We keep getting asked by small machine builders for a compact axis for dispensing, spraying and light handling, and we have nothing to offer them. Please design a belt-driven linear slide module in size 40, meaning the beam is 40 mm wide. We sell it bare. The customer adds a 57 mm square stepper on his own bracket, with a coupling for an 8 mm shaft. One turn has to move 75 mm, and the input must take 1.6 N m. His switches mount on slot-5 nuts, and the slide goes down on a flat bed with M4 screws.

The first version needs at least 180 mm of stroke. Without the motor it should stay within 440 mm long, 80 mm wide and 60 mm high, and under 1.7 kg, because many of these ride on another axis. It carries 6 kg lying flat, with the load's centre up to 30 mm above the mounting face, at 1 m/s, and comes back to a position within 0.1 mm. It works indoors with some dust about. I want 4,000 running hours before anything wears out, and wearing parts the customer can buy from a catalogue. Longer strokes will follow, so keep what changes with length to a minimum.

Plan for 3,000 a year. This is a mid-priced product: cost matters, but it mustn't feel loose or rattle. We have our own machining, sheet metal, welding and assembly, plus the usual outside suppliers for castings, forgings, mouldings, extrusions, turned parts, springs, gears, heat treatment and coatings.

# The design

## What 75 mm a turn and 6 kg ask for

A lead of 75 mm fixes the pulley's pitch diameter: 75/π = 23.87 mm. The input's 1.6 N m then pulls 1.6/0.01194 = 134 N, and 1 m/s is 800 rpm.

The carriage set weighs about 0.3 kg, so 6.3 kg moves. To reach 1 m/s in half of a 208 mm stroke takes 4.8 m/s², or 30 N and 0.36 N m plus friction. The customer's motor must still give that at 800 rpm.

At full torque the load accelerates at 134/6.3 = 21 m/s². Its centre is 40 mm above the belt's pitch line, so it pitches the carriage with 6 × 21.3 × 0.040 = 5.1 N m.

## Choices that set the layout

| Choice | Option | At the brief's limits | Result |
|---|---|---|---|
| Guide | 12 mm ball rail | its 27 mm block beside a 15 mm belt takes 42 mm on a 40 mm beam | out |
| | plain bushes on shafts | running play takes a good part of 0.1 mm | out |
| | rollers on two 8 mm shafts | play is set to zero; the belt runs between the shafts | chosen |
| Belt | 5 mm pitch, 15 teeth | a belt anchor with seven teeth, screw land and nose would be 53 mm long; half the carriage is 45 mm | out |
| | 3 mm pitch, 25 teeth | the same anchor is 39 mm long; 12 teeth mesh | chosen |
| Shaft fixing | screws from below | threads in hardened steel, more with each length | out |
| | beam's lips rolled over | one operation at any length | chosen |
| End housing | one piece | a 27 mm pulley flange cannot pass a 16 mm bearing bore, so the shaft would have to be pressed in inside the housing | out |
| | split through the axis | the finished pulley set is laid in | chosen |

The belt's upper run lies open between the shafts. The lower run returns through the rail's hollow, 23 mm wide for a 15 mm belt.

## Rollers and preload

Six track rollers, 17 mm outside, run on the shafts' outer sides, 31 mm apart along the carriage. The outer pairs are 62 mm apart and take the pitching: 5.1/0.062/2 = 41 N each. With 10 N of weight that makes 51 N, or 51/sin 35° = 89 N on one flank of the pointed-arch groove. The middle pair shares weight and side load.

Three rollers sit on shoulder screws in reamed seats and set the line. The other three sit on eccentric axles with 0.5 mm throw, turned from above to about 50 N of preload. That preload keeps both flanks in contact up to 50 × tan 35° = 35 N of vertical load. At rest and in gentle moves both touch; at full torque with the highest load one flank lets go. Holding it takes 51/tan 35° = 73 N of preload, whose effect on roller life must be worked out first.

## Belt tension, clamps and pulley bearings

The belt is set to 140 N a strand, just over the 134 N peak, so neither strand goes slack while that setting holds. What setting error and settling take from the 6 N in hand is still to be calculated. The tight strand stays below 274 N, or 39 N on each of seven clamped teeth.

Each belt end is pinched between a toothed plate and an anchor. Two M3 screws draw the anchor into the carriage, with 2 mm of take-up, and a set screw locks it. The belt pulls 5.9 mm below these screws, so the anchor's nose rests on ledges under the carriage.

Both strands pull the pulley toward the rail. The load therefore goes into the block, and the cap carries none of it. At worst the strands add up to 414 N, or 207 N on each 688 bearing. With a rating near 1,250 N that gives (1250/207)³ × 10⁶/48,000 = 4,600 h at continuous full torque, and 14,800 h at 140 N.

The input journal, 8 mm thick, sees 16 × 1600/(π × 8³) = 16 N/mm² in torsion and 10 N/mm² in bending at the shoulder, 29 N/mm² together. Even tripled for the notch, that is well under C45's endurance of about 250 N/mm².

## Room for the customer's motor

The pulley's axis is 23 mm above the rail's underside, and a 57 mm motor reaches 28.5 mm below it. The feet lift the rail 6 mm, which leaves 0.5 mm over the bed. Both sides of both housings are milled flat, with a centring bore of 16 mm and three M3 threads on a 33 mm circle. At 1.6 N m each screw sees 32 N.

## Pieces and how they are made

| Piece | Material | Process and what it asks |
|---|---|---|
| Rail | aluminium 6063-T6 | extruded with lips open at 45°, sawn, ends milled and tapped, anodised |
| Guide shafts, 2 | hardened shaft steel | ground, chromed bar, cut and chamfered |
| Carriage | aluminium 6063-T6 | extruded, sawn, milled; roller seats and floors in one setting |
| Eccentric axles, 3 | free-cutting steel 11SMnPb30 | turned, the pin in an eccentric collet; zinc plated |
| Belt anchors, clamp plates, 2 each | aluminium 6063-T6 | slices of extruded profiles, drilled |
| Pulley blocks, caps, 2 each | aluminium A380 | die-cast with draft; sides and bore finished as a dowelled pair |
| Drive shaft, idler shaft | steel C45 | turned, knurled under the pulley, journals ground |
| Bumpers, 2 | TPU | injection-moulded, parted through the peg |
| Feet, 4 | aluminium A380 | die-cast, rail seat milled |

Six thousand blocks and 12,000 feet a year justify die-casting tools. The housings have shallow flutes and the carriage has fine lines along its band.

Bought: a steel-corded belt of 244 teeth, flanged pulleys, bearings, track rollers, snap rings, shoulder screws, thin nuts, slot nuts, thread inserts, dowels and screws.

There are no cables in the product. Switches go in the rail's side slots, and notches in the blocks let leads out beyond the feet. Between the feet the slot nuts close that way, so leads leave the slot sideways.

## Order of assembly and service

1. Lay the shafts under the open lips, roll these down and slide in the slot nuts.
2. Fit the rollers to the carriage, slide it on and set the eccentrics.
3. Screw on the blocks, lay in each pulley set, close its cap and fit the snap rings.
4. Draw the belt through, clamp its ends and tension it. With the carriage 6 mm from a block, the 235 mm open run rings at about 135 Hz.
5. Press in the bumpers and screw on the feet.

Belt tension is set from the carriage's ends. The eccentrics are reached from its top, so the payload must come off.

## Check against the brief

| Target | Verdict |
|---|---|
| Stroke 180 mm | met: 208 mm between bumpers |
| 440 × 80 × 60 mm | met: 397 × 72 × 51 mm |
| Beam 40 mm, 75 mm a turn | met: 40 mm rail; 25 × 3 = 75 mm |
| Under 1.7 kg | met by estimate: 1.45 kg; to be weighed |
| 6 kg, 1.6 N m | loads worked out above; to be tested |
| 1 m/s | to be tested with the customer's motor |
| Return within 0.1 mm | to be tested, at rest |
| 4,000 h | pulley bearings met by calculation; belt, rollers and guide shafts to be tested |
| 57 mm motor | 0.5 mm over a flat bed as drawn; not shown until the tolerances of feet, bore, bracket and motor are summed. The bracket must keep clear of the carriage as below |
| 8 mm coupling, slot-5 nuts, M4 bed screws | met: 8 mm stub, 14 mm long; 5 mm slots; 4.5 mm holes |
| Catalogue wearing parts | met for belt, rollers and bearings; missed for the guide shafts, which are rolled into the rail. We therefore propose the rail with its shafts rolled in as one spare part in our own catalogue, in each length; it costs more than two bare shafts, and the slide must be stripped to fit it. Whether that will do is still to be asked |
| Longer strokes | met: only rail, shafts and belt change length; long spans need their own check |
| Some dust | to be tested: bearings are shielded, but shafts and upper belt are open, with no wipers |
| No looseness | preload removes roller play, but must be raised to hold both flanks at full torque; then to be tested |
| Mid price | not costed; needs suppliers' prices at 3,000 a year |

Weak spots still open, to be put to buyers:

- The bumpers are for slow contact. At 1 m/s load and carriage bring 3.2 J, which over 6 mm of TPU means more than 500 N. The customer needs limit switches, and the strength of blocks and anchors in such a hit must be worked out before release.
- The belt does not lock itself, so upright use needs a braked motor.
- The motor's top stands 57.5 mm above the bed and the carriage's 51 mm, so a wide payload must keep clear of it.
- The bracket pattern is our own, so each customer needs a matching bracket.
- The carriage comes within 27 mm of the pulley's axis, and nearer once the belt has been taken up, while the motor reaches 28.5 mm to each side. The motor and the full width of its bracket must therefore stand more than 16 mm out from the housing.

design.py (build123d, millimetres) builds the pieces and their assembly, and ends with product, the parts list, where each made piece names the folder of its shop programs. Its other words: bodies: what moves as one, the first standing still; joins: how the copies of a body hold; joints: a tree, each at 0 in the pose drawn; flexible: thin and springy; stops: copies that meet at the end of a range; couples: gears, screws, belts and cables; order: each copy with the way it comes from, and how far; show: about six seconds of the product at work; set: formed after fitting; carries: the load of its use; yearly: how many are made in a year; spec: the ratings, loads, sizes and flows of such a product; tools: tool points with their payload; tolerances: datums, sizes and fits that matter, by piece. Part 1 of 2:

FILE: design.py
"""Belt-driven linear slide, size 40: six-roller carriage, 75 mm a turn, sold without a motor."""
import math

from build123d import *


# Threads: diameter, pitch, tap drill, clearance hole
M3, M3_PITCH, M3_CORE, M3_CLEAR = 3, 0.5, 2.5, 3.4
M4, M4_PITCH, M4_CORE, M4_CLEAR = 4, 0.7, 3.3, 4.5
M5, M5_PITCH = 5, 0.8
M3_HEAD_D, M3_HEAD_H, M3_SINK_D = 5.5, 3, 6.72
INSERT_D, INSERT_CORE, INSERT_L = 3.65, 3.2, 4.5  # DIN 8140 wire insert M3 x 1.5 d

# Rail; heights are from its underside
RAIL_L, RAIL_W = 310, 40
SHOULDER_Z, NECK_Y, BED_Z = 21, 15.7, 27
RAIL_WALL, HOLLOW_Y = 2, 11.5  # the belt returns through the hollow
GUIDE_D, GUIDE_Y, GUIDE_Z = 8, 14, 29.5
GUIDE_PILOT, GUIDE_CHAMFER = 2, 0.8  # the shafts stand out of the rail and locate the pulley blocks
LIP_T, LIP_END_Y = 1.3, 15.2
LIP_OPEN, LIP_NIP = 45, 0.04  # each lip is extruded open at this angle; the rolls that close it pinch the shaft by this much
SLOT_Z, SLOT_GAP, SLOT_LIP, SLOT_ROOM, SLOT_DEEP = 12, 5, 1.8, 8.4, 6.3  # slot 5 of the 20 mm profile series
PORT_Y, PORT_Z, PORT_BOSS, PORT_DEEP = 4.5, 21.5, 8, 10  # screw ports
CORNER_Y, CORNER_LOW_Z, CORNER_HIGH_Z = 16.5, 3.5, 38.5

# Belt and pulleys: HTD 3M, 25 teeth
BELT_PITCH, BELT_W, BELT_BACK, BELT_LAND = 3, 15, 0.8, 0.38
BELT_TOOTH = [(0.35, 1.15), (0.65, 0.94), (0.88, 0.55), (1.1, 0)]  # half a tooth: along the belt, depth
PULLEY_TEETH = 25
LEAD = PULLEY_TEETH * BELT_PITCH
PITCH_R = LEAD / (2 * math.pi)
PULLEY_R = PITCH_R - BELT_LAND
GROOVE_DEEP, GROOVE_FLANK, GROOVE_ROOT_W, GROOVE_MOUTH = 1.3, 0.65, 1.8, 2.3
PULLEY_BORE, PULLEY_FACE, FLANGE_D, FLANGE_T, FLANGE_FLARE = 10, 16.4, 27, 1.2, 0.5  # hubless stock pulley
PULLEY_L = PULLEY_FACE + 2 * FLANGE_T
SHAFT_D, SHAFT_CHAMFER, SHAFT_END = 8, 0.4, 18.5
PULLEY_PRESS, KNURL_L, COLLAR_D, COLLAR_L = 0.04, 12, 12, 2  # the pulley is pressed over a straight knurl, up to the collar
STUB_L, STUB_FLAT, STUB_FLAT_L = 14, 0.5, 12  # input for an 8 mm coupling
PULLEY_BEARING, BEARING_Y = (SHAFT_D, 16, 5, 10.6), 12  # 688: bore, outside, width, inner ring's shoulder; its inner face
SNAP_BORE, SNAP_T, SNAP_GAP, SNAP_GROOVE_D, SNAP_GROOVE_W = 14, 1, 3, 16.6, 1.1  # lugless snap ring for a 16 mm bore
SNAP_Y = BEARING_Y + PULLEY_BEARING[2] + 0.1
DRIVE_TOP = RAIL_W / 2 + STUB_L

# End housings; x is measured outward from the rail's end
HOUSING_H, HOUSING_EDGE_R = 42, 1.5
AXIS_X, AXIS_Z = 21, 23
DRAFT, CORE_DRAFT, CAST_R, ROOT_R = 1.2, 2.5, 1.5, 0.8
BLOCK_WALL, ROOF_T, FLOOR_T, POCKET_Y = 4.5, 2.2, 2.5, 12.5
# Block and cap are finished as a screwed, dowelled pair: both sides are milled flat, and one bore runs through them.
# A motor bracket seats on either side, and its 16 h7 spigot, 1.6 high, is centred by the bore's mouth
SIDE_STOCK, BORE_D, BORE_LEAD = 0.7, PULLEY_BEARING[1], 0.3
FLUTE_YS, FLUTE_W, FLUTE_DEEP = (4, 7, 10), 1.2, 0.3
WINDOW_W, TOP_WINDOW, LOW_WINDOW = 18, (31.5, 38.3), (8.5, 14)  # belt ways
SOCKET_D, SOCKET_DEEP = 8.2, 2.2
SADDLE_CORE = (16.3, 20, 2.8, 8, 8)  # y, z, width, height and depth of the cored pocket under each seat
SLOT_END = (5, 3, 6.5)  # length, depth and height of the notch that ends the rail's slot
MOTOR_PCD, MOTOR_ANGLE = 33, 138
DOWEL_D, DOWEL_L, DOWEL_Z, DOWEL_HOLE = 3, 8, 10, 4.5
DOWEL_PRESS, DOWEL_PLAY, DOWEL_LEAD = 0.02, 0.02, 0.3
CAP_SEAT_X, CAP_NOTCH = 26.5, 7
NOSE_X, NOSE_R, CAP_WALL, CAP_NARROW_Y, CAP_WIDE_H = 46, 6, 2.5, 11, 18
CAP_THREAD = 8
PULLEY_X = RAIL_L / 2 + AXIS_X
BELT_TOP_Z = AXIS_Z + PITCH_R + BELT_BACK

# Bumper
BUMPER_W, BUMPER_FRONT, BUMPER_PAD_L, BUMPER_PAD_T, BUMPER_R = 22, 6, 7, 1.6, 2.5
BUMPER_LOW_Z, BUMPER_EDGE_R, BUMPER_DRAFT = 36.8, 0.8, 0.6
PEG_X, PEG_D, PEG_PULL, BARB_H, BARB_L = 2.8, 3.2, 0.1, 0.35, 1.4  # a barbed peg through the block's roof draws the bumper against the wall

# Rollers: stock track rollers, hardened, with two rows of balls
ROLLER_PITCH, ROLLER_Y = 31, 25
ROLLER_BORE, ROLLER_D, ROLLER_W, ROLLER_RING_D, ROLLER_RING_W = 5, 17, 7, 7.6, 8  # the inner ring is wider than the outer and needs no washer
ARCH_R, ARCH_CONTACT = 4.3, 35  # pointed-arch groove: it touches the shaft above and below
SHOULDER_L, SHOULDER_THREAD_L, SHOULDER_NECK, SHOULDER_HEAD = 10, 8, (3, 2), (9, 4)  # the fixed axles are shoulder screws
# The eccentric axles are turned from above to preload the rollers, and each is locked by a set screw from the side
THROW, JOURNAL_D, JOURNAL_PLAY, JOURNAL_L, AXLE_COLLAR_D, AXLE_COLLAR_T = 0.5, 8, 0.02, 9.5, 11, 1.5
AXLE_PIN_L, AXLE_THREAD_L, AXLE_CHAMFER, AXLE_TIP = 12, 5, 0.4, 0.6
AXLE_KEY, AXLE_KEY_DEEP, AXLE_PILOT_D, AXLE_PILOT_DEEP = 4.08, 3, 4, 3.5
AXLE_LOCK_Z, AXLE_LOCK_L, AXLE_WAIST_D, AXLE_WAIST_W = 4, 6, 7, 4.2  # the set screw bears in a waist, so that its mark cannot jam the journal

# Carriage; depths are from its top face
CARRIAGE_L, CARRIAGE_W, CARRIAGE_H, CARRIAGE_Z = 90, 72, 23, 45
CARRIAGE_R, CARRIAGE_EDGE, SKIRT_Y = 3, 0.5, 19
BAND_W, BAND_DEEP, CHANNEL_W, WEB_DEEP = 30, 0.5, 29, 6.5
NOTCH_X, NOTCH_R, BAY_R = 33, 1.5, 3
BAND_LINE_YS, BAND_LINE_W, BAND_LINE_DEEP = (8, 10, 12), 0.8, 0.2
DECK_T, ROLLER_POCKET_D, AXLE_BORE_D, AXLE_BORE_DEEP = 9.2, 19, 11, 2.5
FIXED_FLOOR = CARRIAGE_Z - GUIDE_Z - ROLLER_RING_W / 2
ECCENTRIC_FLOOR = FIXED_FLOOR - AXLE_COLLAR_T
SHOULDER_SEAT, SHOULDER_DRILL, SEAT_LEAD = 2.5, 3, 0.3  # reamed in one setting with the pockets' floors
LEDGE_X, LEDGE_Y, LEDGE_T, LEDGE_CUT = 12, 11.5, 1.1, 1.7  # two ledges carry the anchors' noses
LOAD_HOLES, LOAD_THREAD, LOAD_DRILL = [(38, 31), (13, 31), (24, 20)], 7, 8.2
ROLLER_XS = [-ROLLER_PITCH, 0, ROLLER_PITCH]

# Belt anchor and clamp plate; x is measured from the carriage's middle
ANCHOR_W, ANCHOR_HEAD_L, ANCHOR_L, ANCHOR_TONGUE_T = 27, 10, 30, 2.5
ANCHOR_NOSE_L, ANCHOR_NOSE_DROP = 9, 0.4  # the nose takes the tilt of the belt's pull off the tension screws
ANCHOR_H = CARRIAGE_Z - BAND_DEEP - BELT_TOP_Z
TAKE_UP = CARRIAGE_L / 2 - ANCHOR_HEAD_L - NOTCH_X
TENSION_Y, TENSION_Z, TENSION_SCREW_L, TENSION_THREAD, TENSION_DRILL = 6.5, 40.8, 16, 11, 13
TENSION_BORE_D, TENSION_BORE_DEEP = 6.1, M3_HEAD_H + 0.2  # the heads are sunk, so that the anchor's face meets the bumper
# The plate is screwed to the anchor on a land behind the belt's end: the cords stay whole, and the land sets the nip
CLAMP_X, CLAMP_TEETH, CLAMP_T, CLAMP_NIP, CLAMP_LAND_L = 34, 7, 6.2, 0.1, 8
CLAMP_SCREW_Y, CLAMP_SCREW_L = 4, 10
CLAMP_L = CLAMP_TEETH * BELT_PITCH
CLAMP_SCREW_X = CARRIAGE_L / 2 - ANCHOR_L + CLAMP_LAND_L / 2
CLAMP_GAP = BELT_LAND + BELT_BACK - CLAMP_NIP
TRAVEL = RAIL_L / 2 - BUMPER_FRONT - CARRIAGE_L / 2

# Feet
FOOT_X, FOOT_L, FOOT_H, FOOT_BASE = 113, 50, 23, 6
FOOT_OUT, FOOT_UNDER, FOOT_WALL = 12.5, 8, 4
FOOT_TOP_R, FOOT_CORNER_R, FOOT_ROOT_R = 6, 2.5, 4
FOOT_SCREW_X, FOOT_SCREW_L, FOOT_SPOT_D, FOOT_SEAT = 12, 8, 6, 3.4
FOOT_HOLE_X, FOOT_HOLE_Y, FOOT_RECESS_D, FOOT_RECESS_Z = 20, 8, 7.4, 5
FOOT_CORE = (28, 15, 3)  # pocket in the underside
NUT_L, NUT_W, NUT_T, NUT_EDGE, NUT_NECK, NUT_RIB, NUT_END, NUT_BALL, NUT_OUT = 11.5, 8, 3.7, 2.4, 4.8, 0.8, 4, 2, 0.8  # slot 5 nut

BOTH = (-1, 1)
ON_BASE = (Align.CENTER, Align.CENTER, Align.MIN)
HANGING = (Align.CENTER, Align.CENTER, Align.MAX)


def slope(degrees):
    return math.tan(math.radians(degrees))


def end_plane(x):
    """Looks along the rail: the sketch's axes are y and z."""
    return Plane.YZ.offset(x)


def open_lip():
    """What the rolls bend of the right-hand lip, and the same metal standing straight; both about the shaft's axis."""
    inner, outer = (GUIDE_D - LIP_NIP) / 2, GUIDE_D / 2 + LIP_T
    with BuildSketch() as closed:
        Circle(outer)
        Circle(inner, mode=Mode.SUBTRACT)
        Polygon((0, 0), (LIP_END_Y - GUIDE_Y, 0), (LIP_END_Y - GUIDE_Y, GUIDE_D), (-GUIDE_D * slope(LIP_OPEN), GUIDE_D), align=None, mode=Mode.INTERSECT)
    with BuildSketch() as straight:
        with Locations(Rot(0, 0, LIP_OPEN) * Pos(0, inner)):
            Rectangle(closed.sketch.area / (outer - inner), outer - inner, align=(Align.MIN, Align.MIN))
    return closed.sketch, straight.sketch


def extruded_section():
    """The rail as it leaves the die: the shafts are laid in from the sides, under the open lips."""
    closed, straight = [Pos(GUIDE_Y, GUIDE_Z) * lip for lip in open_lip()]
    with BuildSketch() as section:
        add(rail_section())
        add([closed, closed.mirror(Plane.YZ)], mode=Mode.SUBTRACT)
        add([straight, straight.mirror(Plane.YZ)])
    return section.sketch


def rail_section():
    with BuildSketch() as section:
        with Locations((0, SHOULDER_Z / 2)):
            RectangleRounded(RAIL_W, SHOULDER_Z, 1)
        Rectangle(2 * NECK_Y, BED_Z, align=(Align.CENTER, Align.MIN))
        with Locations(*[(side * GUIDE_Y, GUIDE_Z) for side in BOTH]):
            Circle(GUIDE_D / 2 + LIP_T)
        # The outer side of each shaft stays open for the rollers
        for side in BOTH:
            Polygon(*[(side * y, z) for y, z in [(NECK_Y, SHOULDER_Z), (RAIL_W, SHOULDER_Z), (RAIL_W, HOUSING_H), (LIP_END_Y, HOUSING_H), (LIP_END_Y, GUIDE_Z), (NECK_Y, GUIDE_Z)]][::side], align=None, mode=Mode.SUBTRACT)
        with Locations(*[(side * GUIDE_Y, GUIDE_Z) for side in BOTH]):
            Circle((GUIDE_D - LIP_NIP) / 2, mode=Mode.SUBTRACT)
        # T-slots
        face, inner, floor = RAIL_W / 2, RAIL_W / 2 - SLOT_LIP, RAIL_W / 2 - SLOT_DEEP
        half = [(face, SLOT_GAP / 2), (inner, SLOT_GAP / 2), (inner, SLOT_ROOM / 2), (floor + SLOT_LIP, SLOT_ROOM / 2), (floor, SLOT_ROOM / 2 - SLOT_LIP)]
        slot = half + [(y, -z) for y, z in half[::-1]]
        for side in BOTH:
            Polygon(*[(side * y, SLOT_Z + z) for y, z in slot][::side], align=None, mode=Mode.SUBTRACT)
        # Hollow for the belt's return, with two screw ports hanging from the bed
        with BuildSketch(mode=Mode.SUBTRACT):
            with Locations((0, (BED_Z - 1) / 2)):
                RectangleRounded(2 * HOLLOW_Y, BED_Z - 1 - 2 * RAIL_WALL, 1)
            with Locations(*[(side * PORT_Y, PORT_Z + PORT_BOSS / 2) for side in BOTH]):
                SlotOverall(2 * PORT_BOSS, PORT_BOSS - 0.5, rotation=90, mode=Mode.SUBTRACT)
        for y, z, core, reach in [(PORT_Y, PORT_Z, M4_CORE, PORT_BOSS / 2 + 0.5), (CORNER_Y, CORNER_LOW_Z, M3_CORE, CORNER_LOW_Z + 0.5)]:
            with Locations(*[(side * y, z) for side in BOTH]):  # each port is open over 60 degrees
                Circle(core / 2, mode=Mode.SUBTRACT)
                Polygon((0, 0), (-reach * slope(30), -reach), (reach * slope(30), -reach), align=None, mode=Mode.SUBTRACT)
    return section.sketch


def rail_of(section):
    with BuildPart() as rail:
        extrude(end_plane(-RAIL_L / 2) * section, amount=RAIL_L, dir=(1, 0, 0))
        for end in BOTH:  # the ports are tapped at both ends
            for y, z, thread in [(PORT_Y, PORT_Z, M4), (CORNER_Y, CORNER_LOW_Z, M3)]:
                with BuildSketch(end_plane(end * RAIL_L / 2)):
                    with Locations(*[(side * y, z) for side in BOTH]):
                        Circle(thread / 2)
                extrude(amount=-end * PORT_DEEP, mode=Mode.SUBTRACT)
    return rail.part


def make_rail():
    return rail_of(rail_section())


def make_guide_shaft():
    with BuildPart() as shaft:
        Cylinder(GUIDE_D / 2, RAIL_L + 2 * GUIDE_PILOT)
        chamfer(shaft.edges().filter_by(GeomType.CIRCLE), GUIDE_CHAMFER)
    return shaft.part


def flute(width, depth):
    """The circle that cuts a shallow round groove under the origin."""
    radius = (width ** 2 / 4 + depth ** 2) / (2 * depth)
    with BuildSketch() as groove:
        with Locations((0, radius - depth)):
            Circle(radius)
    return groove.sketch


def carriage_section():
    with BuildSketch() as section:
        Rectangle(CARRIAGE_W, CARRIAGE_H, align=(Align.CENTER, Align.MAX))
        Rectangle(BAND_W, 2 * BAND_DEEP, mode=Mode.SUBTRACT)
        for width, depth, height in [(2 * SKIRT_Y, DECK_T, CARRIAGE_H), (2 * LEDGE_Y, WEB_DEEP, CARRIAGE_H), (CHANNEL_W, WEB_DEEP, DECK_T - LEDGE_T - WEB_DEEP)]:
            with Locations((0, -depth)):
                Rectangle(width, height, align=(Align.CENTER, Align.MAX), mode=Mode.SUBTRACT)
        fillet([v for v in section.vertices() if v.Y < -BAND_DEEP - 1], 0.4)
        with Locations(*[(side * y, -BAND_DEEP) for y in BAND_LINE_YS for side in BOTH]):  # fine lines along the band
            add(flute(BAND_LINE_W, BAND_LINE_DEEP), mode=Mode.SUBTRACT)
    return section.sketch


AXLE_LOCKS = [Pos(x, ROLLER_Y, AXLE_LOCK_Z - ECCENTRIC_FLOOR) * Rot(-90, 0, 0) for x in ROLLER_XS]  # on each journal's axis, z outward


def make_carriage():
    with BuildPart() as carriage:
        extrude(end_plane(-CARRIAGE_L / 2) * carriage_section(), amount=CARRIAGE_L, dir=(1, 0, 0))
        # Outline with round corners and a broken top edge
        with BuildPart(mode=Mode.INTERSECT) as outline:
            with BuildSketch():
                RectangleRounded(CARRIAGE_L, CARRIAGE_W, CARRIAGE_R)
            extrude(amount=-CARRIAGE_H)
            chamfer(outline.edges().group_by(Axis.Z)[-1], CARRIAGE_EDGE)
        # Notches for the belt anchors
        with BuildSketch():
            with Locations(*[(end * (NOTCH_X + BAND_W / 2), 0) for end in BOTH]):
                RectangleRounded(BAND_W, BAND_W, NOTCH_R)
        extrude(amount=-CARRIAGE_H, mode=Mode.SUBTRACT)
        # The ledges remain only in the middle
        with BuildSketch(Plane.XY.offset(LEDGE_CUT - DECK_T)):
            with Locations(*[(end * (LEDGE_X + CARRIAGE_L / 4), 0) for end in BOTH]):
                RectangleRounded(CARRIAGE_L / 2, BAND_W, BAY_R)
        extrude(amount=-CARRIAGE_H, mode=Mode.SUBTRACT)
        # Roller pockets
        for side, floor in zip(BOTH, (FIXED_FLOOR, ECCENTRIC_FLOOR)):
            with BuildSketch(Plane.XY.offset(-floor)):
                with Locations(*[(x, side * ROLLER_Y) for x in ROLLER_XS]):
                    Circle(ROLLER_POCKET_D / 2)
                with Locations(*[(x, side * SKIRT_Y) for x in ROLLER_XS]):
                    Rectangle(ROLLER_POCKET_D, 2 * (ROLLER_Y - SKIRT_Y))
            extrude(amount=-CARRIAGE_H, mode=Mode.SUBTRACT)
        # Fixed axles on one side: a reamed seat for the shoulder, and its thread
        with Locations(*[(x, -ROLLER_Y) for x in ROLLER_XS]):
            CounterSinkHole(M4 / 2, M4 / 2 + 2 * SEAT_LEAD, counter_sink_angle=90)
        with Locations(*[Pos(x, -ROLLER_Y, -FIXED_FLOOR) * Rot(180, 0, 0) for x in ROLLER_XS]):
            add(blind_hole(ROLLER_BORE, ROLLER_BORE - 0.2, SHOULDER_SEAT, SHOULDER_DRILL, SEAT_LEAD), mode=Mode.SUBTRACT)
        # Eccentric axles on the other, with the threads for their set screws
        with Locations(*[(x, ROLLER_Y) for x in ROLLER_XS]):
            CounterBoreHole(JOURNAL_D / 2, AXLE_BORE_D / 2, AXLE_BORE_DEEP)
        with Locations(*[Pos(x, ROLLER_Y, -ECCENTRIC_FLOOR) for x in ROLLER_XS]):
            Cone(JOURNAL_D / 2 + SEAT_LEAD, JOURNAL_D / 2, SEAT_LEAD, align=ON_BASE, mode=Mode.SUBTRACT)
        with Locations(*AXLE_LOCKS):
            Cylinder(M4 / 2, CARRIAGE_W / 2 - ROLLER_Y, align=ON_BASE, mode=Mode.SUBTRACT)
        # Threads for the payload
        with Locations(*[(end * x, side * y) for x, y in LOAD_HOLES for end in BOTH for side in BOTH]):
            add(blind_hole(M4, M4_CORE, LOAD_THREAD, LOAD_DRILL), mode=Mode.SUBTRACT)
        # Threads for the tension screws
        with Locations(*[Pos(end * NOTCH_X, side * TENSION_Y, TENSION_Z - CARRIAGE_Z) * Rot(0, end * 90, 0) for end in BOTH for side in BOTH]):
            add(blind_hole(M3, M3_CORE, TENSION_THREAD, TENSION_DRILL), mode=Mode.SUBTRACT)
    return carriage.part


def blind_hole(size, core, deep, drill_deep, lead=0.2):
    """A tapped or reamed hole below z = 0, with its chamfer and its drilled end."""
    with BuildPart() as hole:
        with BuildSketch(Plane.XZ):
            Polygon((0, 0), (0, -drill_deep - core / 2 * slope(20)), (core / 2, -drill_deep), (core / 2, -deep), (size / 2, -deep), (size / 2, -lead), (size / 2 + lead, 0), align=None)
        revolve(axis=Axis.Z)
    return hole.part


def make_eccentric_axle():
    """Origin: on the journal's axis, where the collar seats in the carriage."""
    radius, waist = (JOURNAL_D - JOURNAL_PLAY) / 2, AXLE_WAIST_D / 2
    pilot, pilot_end = AXLE_PILOT_D / 2, JOURNAL_L - AXLE_PILOT_DEEP
    with BuildPart() as axle:
        with BuildSketch(Plane.XZ):
            Polygon((0, -AXLE_COLLAR_T), (AXLE_COLLAR_D / 2, -AXLE_COLLAR_T), (AXLE_COLLAR_D / 2, 0), (radius, 0),
                    (radius, JOURNAL_L - AXLE_CHAMFER), (radius - AXLE_CHAMFER, JOURNAL_L),
                    (pilot, JOURNAL_L), (pilot, pilot_end), (0, pilot_end - pilot * slope(20)), align=None)
            with Locations((waist, AXLE_LOCK_Z)):
                Rectangle(radius, AXLE_WAIST_W, align=(Align.MIN, Align.CENTER), mode=Mode.SUBTRACT)
        revolve(axis=Axis.Z)
        # Pin for the roller, threaded at its end
        with Locations((THROW, 0, -AXLE_COLLAR_T)):
            Cylinder(ROLLER_BORE / 2, AXLE_PIN_L, align=HANGING)
        chamfer(axle.edges().sort_by(Axis.Z)[0], AXLE_TIP)
        add(socket(AXLE_KEY, JOURNAL_L, AXLE_KEY_DEEP), mode=Mode.SUBTRACT)  # for the setting key
    return axle.part


def anchor_section():
    """Origin: on the belt's back, under the outer face."""
    ledge, tip = CARRIAGE_Z - DECK_T + LEDGE_T - BELT_TOP_Z, -ANCHOR_L - ANCHOR_NOSE_L
    with BuildSketch() as section:
        Polygon((0, 0), (0, ANCHOR_H), (-ANCHOR_HEAD_L, ANCHOR_H), (-ANCHOR_HEAD_L, ANCHOR_TONGUE_T), (-ANCHOR_L, ANCHOR_TONGUE_T),
                (tip, ANCHOR_TONGUE_T - ANCHOR_NOSE_DROP), (tip, ledge), (-ANCHOR_L, ledge), (-ANCHOR_L, 0), align=None)
        fillet(section.vertices(), 0.4)
    return section.sketch


def make_belt_anchor():
    with BuildPart() as anchor:
        extrude(Plane.XZ * anchor_section(), amount=ANCHOR_W / 2, both=True)
        with Locations(end_plane(0)):
            with Locations(*[(side * TENSION_Y, TENSION_Z - BELT_TOP_Z) for side in BOTH]):
                CounterBoreHole(M3_CLEAR / 2, TENSION_BORE_D / 2, TENSION_BORE_DEEP)
            with Locations((0, TENSION_Z - BELT_TOP_Z)):  # lock screw
                Hole(M3 / 2)
        with Locations(*[(CLAMP_SCREW_X - CARRIAGE_L / 2, side * CLAMP_SCREW_Y, ANCHOR_TONGUE_T) for side in BOTH]):
            CounterSinkHole(M3_CLEAR / 2, M3_SINK_D / 2, counter_sink_angle=90)
    return anchor.part


def tooth_gap():
    """Gap for one tooth of an HTD 3M belt; its mouth lies on x = 0."""
    with BuildSketch() as gap:
        with BuildLine():
            ThreePointArc((-GROOVE_FLANK, GROOVE_ROOT_W / 2), (-GROOVE_DEEP, 0), (-GROOVE_FLANK, -GROOVE_ROOT_W / 2))
            Polyline((-GROOVE_FLANK, -GROOVE_ROOT_W / 2), (0, -GROOVE_MOUTH / 2), (0, GROOVE_MOUTH / 2), (-GROOVE_FLANK, GROOVE_ROOT_W / 2))
        make_face()
    return gap.sketch


def clamp_section():
    """Origin: as the anchor's."""
    with BuildSketch() as section:
        Polygon((0, -CLAMP_GAP), (CLAMP_LAND_L - ANCHOR_L, -CLAMP_GAP), (CLAMP_LAND_L - ANCHOR_L, 0), (-ANCHOR_L, 0),
                (-ANCHOR_L, -CLAMP_GAP - CLAMP_T), (0, -CLAMP_GAP - CLAMP_T), align=None)
        fillet([v for v in section.vertices() if v.Y < -CLAMP_T or v.X > -1], 0.5)  # the belt leaves over a round edge
        with Locations((CLAMP_X - CARRIAGE_L / 2, -CLAMP_GAP)):
            with GridLocations(BELT_PITCH, 0, CLAMP_TEETH, 1):
                add(tooth_gap(), rotation=90, mode=Mode.SUBTRACT)
    return section.sketch


def make_belt_clamp_plate():
    with BuildPart() as plate:
        extrude(Plane.XZ * clamp_section(), amount=BELT_W / 2, both=True)
        with Locations(*[(CLAMP_SCREW_X - CARRIAGE_L / 2, side * CLAMP_SCREW_Y) for side in BOTH]):
            Hole(M3 / 2)
    return plate.part


def housing_skin(way, length, stock=0):
    """The outside of block (way -1) or cap (way 1) as cast, drafted away from the joint between them."""
    grow = 2 * stock * slope(DRAFT)
    with BuildPart() as skin:
        with BuildSketch(end_plane(AXIS_X - way * stock)):
            with Locations((0, HOUSING_H / 2)):
                RectangleRounded(RAIL_W + 2 * SIDE_STOCK + grow, HOUSING_H + grow, HOUSING_EDGE_R + grow / 2)
        extrude(amount=way * (length + stock), taper=DRAFT)
    return skin.part


def half_bore(diameter, width, way):
    """A trough across the joint face, open toward the other half."""
    with BuildPart() as bore:
        with BuildSketch(Plane.XZ):
            with Locations((AXIS_X, AXIS_Z)):
                Circle(diameter / 2)
                Rectangle(diameter, diameter, align=(Align.MAX if way > 0 else Align.MIN, Align.CENTER))
        extrude(amount=width / 2, both=True)
    return bore.part


def roof_flutes(way):
    """Grooves that follow the roof's draft."""
    with BuildPart() as flutes:
        with BuildSketch(Plane((AXIS_X, 0, HOUSING_H), (0, 1, 0), (1, 0, -way * slope(DRAFT)))):
            with Locations(*[(side * y, 0) for y in FLUTE_YS for side in BOTH]):
                add(flute(FLUTE_W, FLUTE_DEEP))
        extrude(amount=AXIS_X + 1, both=True)
    return flutes.part


def pair_cuts():
    """What is cut from the screwed pair: the stock on both sides, and the bore with its grooves and lead-ins."""
    face, bore, groove = RAIL_W / 2, BORE_D / 2, SNAP_GROOVE_D / 2
    half = [(bore, SNAP_Y), (groove, SNAP_Y), (groove, SNAP_Y + SNAP_GROOVE_W), (bore, SNAP_Y + SNAP_GROOVE_W), (bore, face - BORE_LEAD), (bore + BORE_LEAD, face),
            (HOUSING_H, face), (HOUSING_H, RAIL_W), (0, RAIL_W)]
    with BuildPart() as cuts:
        with BuildSketch(Plane((AXIS_X, 0, AXIS_Z), (0, 0, 1), (-1, 0, 0))):
            Polygon(*[(r, -y) for r, y in half[::-1]], *half, align=None)
        revolve(axis=Axis((AXIS_X, 0, AXIS_Z), (0, 1, 0)))
    return cuts.part


def motor_holes(angles):
    """Places on both side faces, z outward, for the three screws of a motor bracket."""
    return [Plane((AXIS_X + MOTOR_PCD / 2 * math.cos(math.radians(a)), side * RAIL_W / 2, AXIS_Z + MOTOR_PCD / 2 * math.sin(math.radians(a))), (1, 0, 0), (0, side, 0)).location
            for a in angles for side in BOTH]


BLOCK_HOLES, CAP_HOLES = motor_holes([MOTOR_ANGLE, -MOTOR_ANGLE]), motor_holes([0])


def block_casting(stock=0):
    """The pulley block as cast, with stock on its two faces, on its sides and in the bore."""
    with BuildPart() as block:
        add(housing_skin(-1, AXIS_X + stock, stock))
        with BuildPart(mode=Mode.SUBTRACT) as pocket:
            with BuildSketch(end_plane(BLOCK_WALL)):
                shrink = 2 * (AXIS_X - BLOCK_WALL) * slope(CORE_DRAFT)
                with Locations((0, (HOUSING_H - ROOF_T + FLOOR_T) / 2)):
                    RectangleRounded(2 * POCKET_Y - shrink, HOUSING_H - ROOF_T - FLOOR_T - shrink, CAST_R)
            extrude(amount=AXIS_X, taper=-CORE_DRAFT)
            fillet(pocket.faces().sort_by(Axis.X)[0].edges(), ROOT_R)
        add(half_bore(BORE_D - 2 * stock, 2 * RAIL_W, -1), mode=Mode.SUBTRACT)
        add(roof_flutes(-1), mode=Mode.SUBTRACT)
        # Ways for the two runs of the belt
        with BuildSketch(end_plane(BLOCK_WALL)):
            for low, high in (TOP_WINDOW, LOW_WINDOW):
                with Locations((0, (low + high) / 2)):
                    RectangleRounded(WINDOW_W, high - low, 1)
        extrude(amount=-BLOCK_WALL - 1, taper=-2 * CORE_DRAFT, mode=Mode.SUBTRACT)
        # Cored from the rail's side: under the seats, and where the slots end
        y, z, width, height, depth = SADDLE_CORE
        with BuildSketch(end_plane(-1)):
            with Locations(*[(side * y, z) for side in BOTH]):
                RectangleRounded(width, height, 1)
        extrude(amount=depth + 1, taper=CORE_DRAFT + 1, mode=Mode.SUBTRACT)
        length, depth, height = SLOT_END
        with BuildSketch(end_plane(-1)):
            with Locations(*[(side * RAIL_W / 2, SLOT_Z - 1) for side in BOTH]):
                RectangleRounded(2 * depth, height, 1)
        extrude(amount=length + 1, taper=2 * CORE_DRAFT, mode=Mode.SUBTRACT)
    return block.part


def make_pulley_block():
    with BuildPart() as block:
        add(block_casting())
        add(pair_cuts(), mode=Mode.SUBTRACT)
        with Locations(Plane((0, 0, 0), (0, -1, 0), (-1, 0, 0))):  # the face on the rail
            with Locations(*[(side * GUIDE_Y, GUIDE_Z) for side in BOTH]):
                Hole(SOCKET_D / 2, SOCKET_DEEP)
            with Locations(*[(side * PORT_Y, PORT_Z) for side in BOTH]):
                Hole(M4_CLEAR / 2)
            with Locations(*[(side * CORNER_Y, CORNER_LOW_Z) for side in BOTH]):
                Hole(M3_CLEAR / 2)
        with Locations(end_plane(AXIS_X)):  # the face under the cap
            with Locations(*[(side * CORNER_Y, CORNER_HIGH_Z) for side in BOTH]):
                add(blind_hole(M3, M3_CORE, CAP_THREAD, CAP_THREAD + 1), mode=Mode.SUBTRACT)
            with Locations(*[(side * CORNER_Y, DOWEL_Z) for side in BOTH]):
                add(blind_hole(DOWEL_D - DOWEL_PRESS, DOWEL_D - 0.2, DOWEL_HOLE, DOWEL_HOLE + 1, DOWEL_LEAD), mode=Mode.SUBTRACT)
        with Locations(*BLOCK_HOLES):
            Hole(INSERT_D / 2, RAIL_W / 2 - POCKET_Y + 1)
        with Locations((PEG_X, 0, TOP_WINDOW[1] - 1)):  # for the bumper's peg
            Cylinder(PEG_D / 2, HOUSING_H, align=ON_BASE, mode=Mode.SUBTRACT)
    return block.part


def cap_profile(wall=0):
    """The cap from the side, or the room inside it."""
    nose = NOSE_X - wall * math.sqrt(2)
    with BuildSketch() as profile:
        Polygon((AXIS_X - 2, AXIS_Z - nose + AXIS_X - 2), (nose, AXIS_Z), (AXIS_X - 2, AXIS_Z + nose - AXIS_X + 2), align=None)
        fillet(profile.vertices().sort_by(Axis.X)[-1], NOSE_R - wall)
        if not wall:  # the chin, on which the lower screws bear
            with Locations((CAP_SEAT_X, -1)):
                Rectangle(CAP_SEAT_X - AXIS_X + 2, AXIS_Z, align=(Align.MAX, Align.MIN))
    return profile.sketch


def cap_room(half_width, low, high):
    with BuildPart() as room:
        with BuildSketch(end_plane(AXIS_X - 1)):
            with Locations((0, (low + high) / 2)):
                Rectangle(2 * half_width, high - low)
        extrude(amount=NOSE_X - AXIS_X, taper=CORE_DRAFT)
        extrude(Plane.XZ * cap_profile(CAP_WALL), amount=RAIL_W, both=True, mode=Mode.INTERSECT)
        fillet([e for e in room.edges() if abs(e.center().Y) > 1 and e.center().X > AXIS_X], CAST_R)
    return room.part


def cap_casting(stock=0):
    """The pulley cap as cast, with stock on its joint face, on its sides and in the bore."""
    with BuildPart() as cap:
        add(housing_skin(1, NOSE_X - AXIS_X, stock))
        extrude(Plane.XZ * cap_profile(), amount=RAIL_W, both=True, mode=Mode.INTERSECT)
        # Corner notches for the screw heads
        with BuildSketch(end_plane(CAP_SEAT_X)):
            with Locations(*[(side * RAIL_W / 2, z) for side in BOTH for z in (0, HOUSING_H)]):
                RectangleRounded(2 * CAP_NOTCH, 2 * CAP_NOTCH, CAP_NOTCH / 2)
        extrude(amount=NOSE_X - CAP_SEAT_X, taper=-CORE_DRAFT, mode=Mode.SUBTRACT)
        # Room for the pulley, wider between the bearings
        add(cap_room(CAP_NARROW_Y, FLOOR_T, HOUSING_H - ROOF_T), mode=Mode.SUBTRACT)
        add(cap_room(POCKET_Y, AXIS_Z - CAP_WIDE_H / 2, AXIS_Z + CAP_WIDE_H / 2), mode=Mode.SUBTRACT)
        add(half_bore(BORE_D - 2 * stock, 2 * RAIL_W, 1), mode=Mode.SUBTRACT)
        add(roof_flutes(1), mode=Mode.SUBTRACT)
        nose = Axis((NOSE_X - NOSE_R * math.sqrt(2), 0, AXIS_Z), (0, 1, 0))
        with BuildSketch(Plane(nose.position, (0, 1, 0), (1, 0, -1))):
            with Locations(*[(side * y, NOSE_R) for y in FLUTE_YS for side in BOTH]):
                add(flute(FLUTE_W, FLUTE_DEEP))
        revolve(axis=nose, revolution_arc=90, mode=Mode.SUBTRACT)
    return cap.part


def make_pulley_cap():
    with BuildPart() as cap:
        add(cap_casting())
        add(pair_cuts(), mode=Mode.SUBTRACT)
        with Locations(Plane((AXIS_X, 0, 0), (0, -1, 0), (-1, 0, 0))):
            with Locations(*[(side * CORNER_Y, z) for side in BOTH for z in (CORNER_LOW_Z, CORNER_HIGH_Z)]):
                Hole(M3_CLEAR / 2)
            with Locations(*[(side * CORNER_Y, DOWEL_Z) for side in BOTH]):
                add(blind_hole(DOWEL_D + DOWEL_PLAY, DOWEL_D - 0.2, DOWEL_HOLE, DOWEL_HOLE + 1, DOWEL_LEAD), mode=Mode.SUBTRACT)
        with Locations(*CAP_HOLES):
            Hole(INSERT_D / 2, RAIL_W / 2 - POCKET_Y + 1)
    return cap.part


def pulley_shaft(top):
    """The shoulders of the pulley's seat locate the bearings' inner rings."""
    with BuildPart() as shaft:
        with Locations((0, 0, -SHAFT_END)):
            Cylinder(SHAFT_D / 2, top + SHAFT_END, align=ON_BASE)
        Cylinder((PULLEY_BORE + PULLEY_PRESS) / 2, 2 * BEARING_Y)
        rims = shaft.edges().filter_by(GeomType.CIRCLE)
        chamfer([e for e in rims if abs(e.arc_center.Z) > BEARING_Y + 1 or e.radius > SHAFT_D / 2 + 0.5 and e.arc_center.Z < 0], SHAFT_CHAMFER)
        with Locations((0, 0, PULLEY_L / 2)):
            Cylinder(COLLAR_D / 2, COLLAR_L, align=ON_BASE)
    return shaft.part


def make_idler_shaft():
    return pulley_shaft(SHAFT_END)


def make_drive_shaft():
    with BuildPart() as shaft:
        add(pulley_shaft(DRIVE_TOP))
        with Locations((SHAFT_D - STUB_FLAT, 0, DRIVE_TOP)):  # flat for the coupling
            Box(SHAFT_D, SHAFT_D, 2 * STUB_FLAT_L, mode=Mode.SUBTRACT)
    return shaft.part


def make_bumper():
    roof = HOUSING_H - AXIS_X * slope(DRAFT)
    high, peg_x = roof + BUMPER_PAD_T, PEG_X - PEG_PULL
    catch = TOP_WINDOW[1] + (BLOCK_WALL - PEG_X) * slope(2 * CORE_DRAFT)
    with BuildPart() as bumper:
        # Solid buffer in front of the block, and pad on its roof; the mould opens to the sides
        with BuildSketch(Plane.XZ):
            Polygon((-BUMPER_FRONT, BUMPER_LOW_Z), (0, BUMPER_LOW_Z), (0, roof), (BUMPER_PAD_L, roof + BUMPER_PAD_L * slope(DRAFT)), (BUMPER_PAD_L, high), (-BUMPER_FRONT, high), align=None)
        extrude(amount=BUMPER_W / 2, taper=BUMPER_DRAFT, both=True)
        fillet([e for e in bumper.edges() if abs(e.center().Y) > BUMPER_W / 2 - 0.1 and abs(e.tangent_at().Z) > 0.9 and abs(e.center().X) > 1], BUMPER_R)
        fillet([e for e in bumper.edges() if e.bounding_box().min.Z > high - 0.3 and not (abs(e.center().Y) < 0.1 and abs(e.center().X) < 1)], BUMPER_EDGE_R)
        # Peg on the parting plane, with a barb under the roof of the belt's window
        with BuildSketch(Plane.XZ):
            Polygon(*[(peg_x + r, z) for r, z in [(0, catch - BARB_L), (PEG_D / 2 - BARB_H, catch - BARB_L), (PEG_D / 2 + BARB_H, catch - 0.2), (PEG_D / 2 + BARB_H, catch),
                                                 (PEG_D / 2, catch), (PEG_D / 2, roof + BUMPER_PAD_T / 2), (0, roof + BUMPER_PAD_T / 2)]], align=None)
        revolve(axis=Axis((peg_x, 0, 0), (0, 0, 1)))
    return bumper.part


def foot_casting(stock=0):
    """The foot as cast, with stock where the rail seats. Origin: on the floor, under the rail's side."""
    with BuildPart() as foot:
        with BuildSketch():
            with Locations((0, (FOOT_UNDER - FOOT_OUT) / 2)):
                RectangleRounded(FOOT_L, FOOT_OUT + FOOT_UNDER, FOOT_CORNER_R)
        extrude(amount=FOOT_H, taper=DRAFT)
        with BuildSketch(Plane.YZ) as section:
            lean = (FOOT_H - FOOT_BASE) * slope(DRAFT)
            back = stock + lean * bool(stock)
            Polygon((-FOOT_L, 0), (FOOT_L, 0), (FOOT_L, FOOT_BASE + stock), (back, FOOT_BASE + stock), (stock, FOOT_H), (lean - FOOT_WALL, FOOT_H),
                    (-FOOT_WALL, FOOT_BASE), (-FOOT_L, FOOT_BASE), align=None)
            fillet(section.vertices().sort_by_distance((-FOOT_WALL, FOOT_BASE))[0], FOOT_ROOT_R)
            if stock:
                fillet(section.vertices().sort_by_distance((back, FOOT_BASE + stock))[0], ROOT_R)
        extrude(amount=FOOT_L, both=True, mode=Mode.INTERSECT)
        fillet(foot.faces().sort_by(Axis.Z)[-1].edges().filter_by(Axis.Y), FOOT_TOP_R)
        length, width, depth = FOOT_CORE
        with BuildPart(mode=Mode.SUBTRACT) as pocket:
            with BuildSketch():
                with Locations((0, (FOOT_UNDER - FOOT_OUT) / 2)):
                    RectangleRounded(length, width, FOOT_CORNER_R)
            extrude(amount=depth, taper=2 * CORE_DRAFT + 1)
            fillet(pocket.faces().sort_by(Axis.Z)[-1].edges(), ROOT_R)
        # Cored holes for M4 screws into the machine's bed, with recesses for their heads
        for z, diameter, high in [(0, M4_CLEAR, FOOT_RECESS_Z), (FOOT_RECESS_Z, FOOT_RECESS_D, FOOT_ROOT_R + 1)]:
            with Locations(*[(end * FOOT_HOLE_X, -FOOT_HOLE_Y, z) for end in BOTH]):
                Cone(diameter / 2, diameter / 2 + high * slope(CORE_DRAFT + 1), high, align=ON_BASE, mode=Mode.SUBTRACT)
    return foot.part


def make_foot():
    with BuildPart() as foot:
        add(foot_casting())
        with Locations(Plane.XZ.offset(FOOT_WALL)):
            with Locations(*[(end * FOOT_SCREW_X, FOOT_BASE + SLOT_Z) for end in BOTH]):
                CounterBoreHole(M3_CLEAR / 2, FOOT_SPOT_D / 2, FOOT_WALL - FOOT_SEAT)
    return foot.part


# Bought parts

def belt_point(s, h):
    """The point s along the belt from above the rail's middle, and h outside the pitch line."""
    r, wrap = PITCH_R + h, LEAD / 2
    if s > 2 * PULLEY_X + wrap:  # the second half mirrors the first
        x, z = belt_point(4 * PULLEY_X + LEAD - s, h)
        return -x, z
    if s < PULLEY_X:
        return s, r
    if s < PULLEY_X + wrap:
        turn = (s - PULLEY_X) / PITCH_R
        return PULLEY_X + r * math.sin(turn), r * math.cos(turn)
    return 2 * PULLEY_X + wrap - s, -r


BELT_START = CLAMP_X - CLAMP_L / 2
BELT_TEETH = round((4 * PULLEY_X + LEAD - 2 * BELT_START) / BELT_PITCH)


def make_timing_belt():
    tooth = [(-s, depth) for s, depth in BELT_TOOTH[::-1]] + BELT_TOOTH
    teeth = [belt_point(BELT_START + (k + 0.5) * BELT_PITCH + s, -BELT_LAND - depth) for k in range(BELT_TEETH) for s, depth in tooth]
    back = PITCH_R + BELT_BACK
    with BuildPart() as belt:
        with BuildSketch(Plane.XZ):
            with BuildLine():
                Polyline((PULLEY_X, back), (BELT_START, back), (BELT_START, PULLEY_R), *teeth, (-BELT_START, PULLEY_R), (-BELT_START, back), (-PULLEY_X, back))
                ThreePointArc((-PULLEY_X, back), (-PULLEY_X - back, 0), (-PULLEY_X, -back))
                Line((-PULLEY_X, -back), (PULLEY_X, -back))
                ThreePointArc((PULLEY_X, -back), (PULLEY_X + back, 0), (PULLEY_X, back))
            make_face()
        extrude(amount=BELT_W / 2, both=True)
    return belt.part


def make_pulley():
    half = [(PULLEY_R, PULLEY_FACE / 2), (FLANGE_D / 2, PULLEY_FACE / 2 + FLANGE_FLARE), (FLANGE_D / 2, PULLEY_L / 2), (PULLEY_BORE / 2 + 0.3, PULLEY_L / 2), (PULLEY_BORE / 2, PULLEY_L / 2 - 0.3)]
    with BuildPart() as pulley:
        with BuildSketch(Plane.XZ):
            Polygon(*half, *[(r, -z) for r, z in half[::-1]], align=None)
        revolve(axis=Axis.Z)
        with BuildSketch():
            with PolarLocations(PULLEY_R, PULLEY_TEETH):
                add(tooth_gap())
        extrude(amount=PULLEY_FACE / 2, both=True, mode=Mode.SUBTRACT)
    return pulley.part


def make_roller():
    """The grooved outer ring, with its balls and shields."""
    lead, contact = ARCH_R - GUIDE_D / 2, math.radians(ARCH_CONTACT)
    with BuildPart() as roller:
        with BuildSketch(Plane.XZ):
            with Locations((ROLLER_D / 2, 0)):
                Rectangle((ROLLER_D - ROLLER_RING_D) / 2 - 0.05, ROLLER_W, align=(Align.MAX, Align.CENTER))
            with BuildSketch(mode=Mode.SUBTRACT):
                for side, mode in zip(BOTH, (Mode.ADD, Mode.INTERSECT)):
                    with Locations((ROLLER_Y - GUIDE_Y + lead * math.cos(contact), side * lead * math.sin(contact))):
                        Circle(ARCH_R, mode=mode)
        revolve(axis=Axis.Z)
    return roller.part


def make_snap_ring():
    with BuildPart() as snap:
        add(ring(SNAP_BORE, SNAP_GROOVE_D, SNAP_T))
        Box(SNAP_GAP, SNAP_GROOVE_D, SNAP_T, align=(Align.CENTER, Align.MIN, Align.MIN), mode=Mode.SUBTRACT)
    return snap.part


def ring(bore, outside, width):
    with BuildPart() as part:
        Cylinder(outside / 2, width, align=ON_BASE)
        Hole(bore / 2)
    return part.part


def make_inner_ring(bore, outside, width, shoulder):
    return ring(bore, shoulder, width)


def make_outer_ring(bore, outside, width, shoulder):
    """With its balls and shields."""
    with BuildPart() as outer:
        Cylinder(outside / 2, width, align=ON_BASE)
        chamfer(outer.edges().filter_by(GeomType.CIRCLE), 0.2)
        Hole(shoulder / 2 + 0.05)
    return outer.part


def socket(across, top, deep):
    with BuildPart() as key:
        with BuildSketch(Plane.XY.offset(top)):
            RegularPolygon(across / 2, 6, major_radius=False)
        extrude(amount=-deep)
    return key.part


def make_cap_screw(d, length):
    head, key = {M3: (M3_HEAD_D, 2.5), M4: (7, 3)}[d]
    with BuildPart() as screw:
        Cylinder(head / 2, d, align=ON_BASE)
        Cylinder(d / 2, length, align=HANGING)
        chamfer([screw.edges().sort_by(Axis.Z)[k] for k in (0, -1)], d / 10)
        add(socket(key, d, 0.55 * d), mode=Mode.SUBTRACT)
    return screw.part


def make_shoulder_screw():
    """Origin: the shoulder's end."""
    with BuildPart() as screw:
        with Locations((0, 0, SHOULDER_L)):
            Cylinder(SHOULDER_HEAD[0] / 2, SHOULDER_HEAD[1], align=ON_BASE)
        Cylinder(ROLLER_BORE / 2, SHOULDER_L, align=ON_BASE)
        chamfer(screw.edges().sort_by(Axis.Z)[0], 0.15)
        Cylinder(SHOULDER_NECK[0] / 2, SHOULDER_NECK[1], align=HANGING)
        with Locations((0, 0, -SHOULDER_THREAD_L)):
            Cylinder(M4 / 2, SHOULDER_THREAD_L - SHOULDER_NECK[1], align=ON_BASE)
        chamfer([screw.edges().sort_by(Axis.Z)[k] for k in (0, -1)], 0.4)
        add(socket(2.5, SHOULDER_L + SHOULDER_HEAD[1], 2), mode=Mode.SUBTRACT)
    return screw.part


def make_thin_nut():
    across, high = 8, 2.5
    with BuildPart() as nut:
        Cylinder(across / math.sqrt(3), high, align=ON_BASE)
        chamfer(nut.edges().filter_by(GeomType.CIRCLE), 0.5)
        add(socket(across, high, high), mode=Mode.INTERSECT)
        Hole(M5 / 2)
    return nut.part


def make_countersunk_screw(length):
    with BuildPart() as screw:
        Cone(M3 / 2, M3_SINK_D / 2, (M3_SINK_D - M3) / 2, align=HANGING)
        Cylinder(M3 / 2, length, align=HANGING)
        add(socket(2, 0, 1.3), mode=Mode.SUBTRACT)
    return screw.part


def make_set_screw(d, length):
    with BuildPart() as screw:
        Cylinder(d / 2, length, align=HANGING)
        chamfer(screw.edges().sort_by(Axis.Z)[0], 0.12 * d)
        add(socket(d / 2, 0, 2), mode=Mode.SUBTRACT)
    return screw.part


def make_dowel():
    with BuildPart() as dowel:
        Cylinder(DOWEL_D / 2, DOWEL_L, align=ON_BASE)
        chamfer(dowel.edges().filter_by(GeomType.CIRCLE), 0.3)
    return dowel.part


def make_slot_nut():
    low = NUT_W / 2 - (NUT_T - NUT_EDGE)
    half = [(low, -NUT_T), (NUT_W / 2, -NUT_EDGE), (NUT_W / 2, 0), (NUT_NECK / 2, 0), (NUT_NECK / 2, NUT_RIB)]
    with BuildPart() as nut:
        with BuildSketch(end_plane(-NUT_END)):
            Polygon(*half, *[(-y, z) for y, z in half[::-1]], align=None)
        extrude(amount=NUT_L)
        with Locations((NUT_L - NUT_END - NUT_BALL / 2 - 0.6, 0, NUT_BALL / 2 - NUT_T - NUT_OUT)):
            Sphere(NUT_BALL / 2)  # sprung ball
        Hole(M3 / 2)
    return nut.part

# Places
MODULE = Pos(0, 0, FOOT_BASE)
OUTWARD = Rot(0, 90, 0)
ENDS = [MODULE * Rot(0, 0, turn) * Pos(RAIL_L / 2, 0, 0) for turn in (180, 0)]  # drive end, idler end
MESH = (CLAMP_X - PULLEY_X) % BELT_PITCH / PITCH_R  # the first tooth of the belt past the pulley's top
PULLEYS = [end * Plane((AXIS_X, 0, AXIS_Z), (math.sin(MESH), 0, math.cos(MESH)), (0, -1, 0)).location for end in ENDS]
PULLEY_BEARINGS = [pulley * Pos(0, 0, z) for pulley in PULLEYS for z in (-BEARING_Y - PULLEY_BEARING[2], BEARING_Y)]
SNAP_RINGS = [end * Plane((AXIS_X, side * SNAP_Y, AXIS_Z), (-side, 0, 0), (0, side, 0)).location for end in ENDS for side in BOTH[::-1]]
ROLLER_SPOTS = [(x, -ROLLER_Y) for x in ROLLER_XS] + [(x + THROW, ROLLER_Y) for x in ROLLER_XS]
ROLLERS = [MODULE * Pos(x, y, GUIDE_Z) for x, y in ROLLER_SPOTS]
UNDER_ROLLER = Pos(0, 0, -ROLLER_RING_W / 2) * Rot(180, 0, 0)
CARRIAGE = MODULE * Pos(0, 0, CARRIAGE_Z)
CARRIAGE_ENDS = [MODULE * Rot(0, 0, turn) for turn in (180, 0)]
FEET = [Rot(0, 0, turn) * Pos(end * FOOT_X, -RAIL_W / 2, 0) for turn in (0, 180) for end in BOTH]
FOOT_SCREWS = [foot * Pos(end * FOOT_SCREW_X, 0, FOOT_BASE + SLOT_Z) * Rot(90, 0, 0) for foot in FEET for end in BOTH]

if __name__ == "__main__":
    guide_shaft, roller, eccentric_axle = make_guide_shaft(), make_roller(), make_eccentric_axle()
    anchor, clamp_plate, bumper, foot = make_belt_anchor(), make_belt_clamp_plate(), make_bumper(), make_foot()
    block, cap, pulley, snap_ring = make_pulley_block(), make_pulley_cap(), make_pulley(), make_snap_ring()
    pulley_inner, pulley_outer = make_inner_ring(*PULLEY_BEARING), make_outer_ring(*PULLEY_BEARING)
    roller_inner, insert = ring(ROLLER_BORE, ROLLER_RING_D, ROLLER_RING_W), ring(M3, INSERT_D, INSERT_L)
    fixed_axle, axle_nut, axle_lock = make_shoulder_screw(), make_thin_nut(), make_set_screw(M4, AXLE_LOCK_L)
    block_screw, long_screw, cap_screw = make_cap_screw(M4, 12), make_cap_screw(M3, 35), make_cap_screw(M3, 12)
    tension_screw, foot_screw = make_cap_screw(M3, TENSION_SCREW_L), make_cap_screw(M3, FOOT_SCREW_L)
    clamp_screw, lock_screw = make_countersunk_screw(CLAMP_SCREW_L), make_set_screw(M3, ANCHOR_HEAD_L)
    dowel, slot_nut = make_dowel(), make_slot_nut()
    assembly = Compound(children=[
        MODULE * make_rail(),  # Rail-1
        *[MODULE * Pos(0, side * GUIDE_Y, GUIDE_Z) * OUTWARD * guide_shaft for side in BOTH],  # Guide shaft
        *[end * block for end in ENDS],  # Pulley block
        *[end * cap for end in ENDS],  # Pulley cap
        *[end * bumper for end in ENDS],  # Bumper
        *[end * Pos(BLOCK_WALL, side * PORT_Y, PORT_Z) * OUTWARD * block_screw for end in ENDS for side in BOTH],  # Block screw
        *[end * Pos(CAP_SEAT_X, side * CORNER_Y, CORNER_LOW_Z) * OUTWARD * long_screw for end in ENDS for side in BOTH],  # Long cap screw
        *[end * Pos(CAP_SEAT_X, side * CORNER_Y, CORNER_HIGH_Z) * OUTWARD * cap_screw for end in ENDS for side in BOTH],  # Short cap screw
        *[end * Pos(AXIS_X - DOWEL_L / 2, side * CORNER_Y, DOWEL_Z) * OUTWARD * dowel for end in ENDS for side in BOTH],  # Dowel
        *[end * hole * Pos(0, 0, -INSERT_L - 0.7) * insert for end in ENDS for hole in BLOCK_HOLES + CAP_HOLES],  # Thread insert
        *[place * pulley for place in PULLEYS],  # Pulley
        PULLEYS[0] * make_drive_shaft(),  # Drive shaft-1
        PULLEYS[1] * make_idler_shaft(),  # Idler shaft-1
        *[place * pulley_inner for place in PULLEY_BEARINGS],  # Pulley bearing inner ring
        *[place * pulley_outer for place in PULLEY_BEARINGS],  # Pulley bearing outer ring
        *[place * snap_ring for place in SNAP_RINGS],  # Snap ring
        MODULE * Pos(0, 0, AXIS_Z) * make_timing_belt(),  # Timing belt-1
        CARRIAGE * make_carriage(),  # Carriage-1
        *[place * roller for place in ROLLERS],  # Roller
        *[place * UNDER_ROLLER * Pos(0, 0, -ROLLER_RING_W) * roller_inner for place in ROLLERS],  # Roller bearing inner ring
        *[place * UNDER_ROLLER * Pos(0, 0, -SHOULDER_L) * fixed_axle for place in ROLLERS[:3]],  # Fixed axle screw
        *[CARRIAGE * Pos(x, ROLLER_Y, -ECCENTRIC_FLOOR) * eccentric_axle for x in ROLLER_XS],  # Eccentric axle
        *[place * UNDER_ROLLER * axle_nut for place in ROLLERS[3:]],  # Axle nut
        *[CARRIAGE * place * Pos(0, 0, AXLE_WAIST_D / 2 + AXLE_LOCK_L) * axle_lock for place in AXLE_LOCKS],  # Axle set screw
        *[end * Pos(CARRIAGE_L / 2, 0, BELT_TOP_Z) * anchor for end in CARRIAGE_ENDS],  # Belt anchor
        *[end * Pos(CARRIAGE_L / 2, 0, BELT_TOP_Z) * clamp_plate for end in CARRIAGE_ENDS],  # Belt clamp plate
        *[end * Pos(CLAMP_SCREW_X, side * CLAMP_SCREW_Y, BELT_TOP_Z + ANCHOR_TONGUE_T) * clamp_screw for end in CARRIAGE_ENDS for side in BOTH],  # Clamp screw
        *[end * Pos(CARRIAGE_L / 2 - TENSION_BORE_DEEP, side * TENSION_Y, TENSION_Z) * OUTWARD * tension_screw for end in CARRIAGE_ENDS for side in BOTH],  # Tension screw
        *[end * Pos(NOTCH_X + ANCHOR_HEAD_L, 0, TENSION_Z) * OUTWARD * lock_screw for end in CARRIAGE_ENDS],  # Lock screw
        *[place * foot for place in FEET],  # Foot
        *[place * Pos(0, 0, FOOT_SEAT) * foot_screw for place in FOOT_SCREWS],  # Foot screw
        *[place * Pos(0, 0, -SLOT_LIP) * slot_nut for place in FOOT_SCREWS],  # Slot nut
    ])


def copies(piece, *numbers):
    return [f"{piece}-{n}" for n in numbers]


def up_to(piece, count):
    return copies(piece, *range(1, count + 1))


def thread(male, d, pitch, start, end):
    return {"male": male, "d": d, "pitch": pitch, "from": list(start), "to": list(end)}


def put(what, way=None, travel=None, **more):
    return {"put": what if isinstance(what, list) else [what], **({"from": way, "travel": travel} if way else {}), **more}


def roller_rings(n):
    return [f"Roller-{n}", f"Roller bearing inner ring-{n}"]


def eccentric_steps(n):
    """Axle, roller and nut are made up on the bench, and stay together."""
    return {"group": f"eccentric {n}", "steps": [put(f"Eccentric axle-{n}"), put(roller_rings(n + 3), DOWN, 15), put(f"Axle nut-{n}", DOWN, 8)]}


def pulley_steps(n):
    """The pulley set is laid into the block with that end of the rail up, and its cap is screwed on at once."""
    way, out, pair = [0, 3 - 2 * n, 0], [2 * n - 3, 0, 0], (2 * n - 1, 2 * n)
    back = [-v for v in way]
    first, second = [[f"Pulley bearing inner ring-{k}", f"Pulley bearing outer ring-{k}"] for k in pair]
    return [{"group": f"pulley {n}", "steps": [put(PULLEY_SHAFTS[n - 1]), put(f"Pulley-{n}", back, 30), put(first, back, 10), put(second, way, 25)]},
            put(f"@pulley {n}", out, 20), put(f"@cap {n}", out, 20), put(copies("Long cap screw", *pair) + copies("Short cap screw", *pair), out, 45),
            put(f"Snap ring-{pair[0]}", back, 5), put(f"Snap ring-{pair[1]}", way, 20)]


def housing_steps(n):
    way, k = [0, 2 * n - 3, 0], 6 * n - 6
    back, out = [-v for v in way], [2 * n - 3, 0, 0]
    return [{"group": f"block {n}", "steps": [put(f"Pulley block-{n}"), put(copies("Thread insert", k + 1, k + 3), back, 10), put(copies("Thread insert", k + 2, k + 4), way, 10),
                                              put(copies("Dowel", 2 * n - 1, 2 * n), out, 10)]},
            {"group": f"cap {n}", "steps": [put(f"Pulley cap-{n}"), put(f"Thread insert-{k + 5}", back, 10), put(f"Thread insert-{k + 6}", way, 10)]},
            put(f"@block {n}", out, 10), put(copies("Block screw", 2 * n - 1, 2 * n), out, 35)]


def anchor_steps(n):
    return [{"group": f"anchor {n}", "steps": [put(f"Belt clamp plate-{n}"), put(f"Belt anchor-{n}", UP, 10), put(copies("Clamp screw", 2 * n - 1, 2 * n), UP, 20)]},
            put(f"@anchor {n}", [2 * n - 3, 0, 0], 35)]


def tension_steps(n):
    out = [2 * n - 3, 0, 0]
    return [put(copies("Tension screw", 2 * n - 1, 2 * n), out, 25), put(f"Lock screw-{n}", out, 15), put(f"Bumper-{n}", UP, 10)]


UP, DOWN = [0, 0, 1], [0, 0, -1]
SIX, TWO = range(1, 7), (1, 2)
BLACK_PAINT, BLACK_ANODISED = "#26262a paint", "#2c2c30 anodised aluminium"
PULLEY_NAMES = ["drive pulley", "idler pulley"]
PULLEY_SHAFTS = ["Drive shaft-1", "Idler shaft-1"]
ROLLING_R = ROLLER_Y - GUIDE_Y - GUIDE_D / 2 * math.cos(math.radians(ARCH_CONTACT))
TRACK_ROLLER = f"track roller bearing {ROLLER_BORE} x {ROLLER_D} x {ROLLER_RING_W}, double row, shielded, hardened pointed-arch groove for an {GUIDE_D} mm shaft"
PULLEY_TURN = 360 * TRAVEL / LEAD
BEARING_MID = BEARING_Y + PULLEY_BEARING[2] / 2

product = {
    "name": "Belt-driven linear slide module, size 40",
    "yearly": 3000,
    "pieces": {
        "Rail": {"folder": "rail", "material": "aluminium 6063-T6", "finish": "#cdc5ba anodised aluminium", "set": True},
        "Guide shaft": {"folder": "guide_shaft", "material": "hardened shaft steel", "finish": "chrome"},
        "Pulley block": {"folder": "pulley_block", "material": "aluminium A380", "finish": BLACK_PAINT},
        "Pulley cap": {"folder": "pulley_cap", "material": "aluminium A380", "finish": BLACK_PAINT},
        "Bumper": {"folder": "bumper", "material": "TPU", "finish": "#35c4f5 plastic"},
        "Drive shaft": {"folder": "drive_shaft", "material": "steel C45", "finish": "steel"},
        "Idler shaft": {"folder": "idler_shaft", "material": "steel C45", "finish": "steel"},
        "Carriage": {"folder": "carriage", "material": "aluminium 6063-T6", "finish": BLACK_ANODISED},
        "Eccentric axle": {"folder": "eccentric_axle", "material": "free-cutting steel 11SMnPb30", "finish": "zinc steel",
                           "threads": [thread(True, M5, M5_PITCH, (THROW, 0, AXLE_THREAD_L - AXLE_COLLAR_T - AXLE_PIN_L), (THROW, 0, -AXLE_COLLAR_T - AXLE_PIN_L))]},
        "Belt anchor": {"folder": "belt_anchor", "material": "aluminium 6063-T6", "finish": BLACK_ANODISED},
        "Belt clamp plate": {"folder": "belt_clamp_plate", "material": "aluminium 6063-T6", "finish": "aluminium"},
        "Foot": {"folder": "foot", "material": "aluminium A380", "finish": BLACK_PAINT},
        "Timing belt": {"bought": f"timing belt HTD 3M, round-tooth 3 mm pitch, 15 wide, polyurethane with steel cords, open, {BELT_TEETH * BELT_PITCH} long", "material": "TPU", "finish": "black rubber", "grams": 25, "flexible": True},
        "Pulley bearing inner ring": {"bought": "BEARING 688"},
        "Pulley bearing outer ring": {"bought": "BEARING 688"},
        "Pulley": {"bought": f"timing pulley HTD 3M, {PULLEY_TEETH} teeth, {BELT_W} mm belt, bore {PULLEY_BORE}, flanged, no hub", "material": "aluminium 6061", "finish": "aluminium", "grams": 17},
        "Snap ring": {"bought": f"bore snap ring without lugs {BORE_D} x {SNAP_T}, groove {SNAP_GROOVE_D} x {SNAP_GROOVE_W}", "material": "spring steel", "finish": "blackened spring steel", "grams": 0.45, "flexible": True},
        "Roller": {"bought": TRACK_ROLLER, "material": "bearing steel 100Cr6", "finish": "steel", "grams": 6.5},
        "Roller bearing inner ring": {"bought": TRACK_ROLLER, "material": "bearing steel 100Cr6", "finish": "steel", "grams": 1.6},
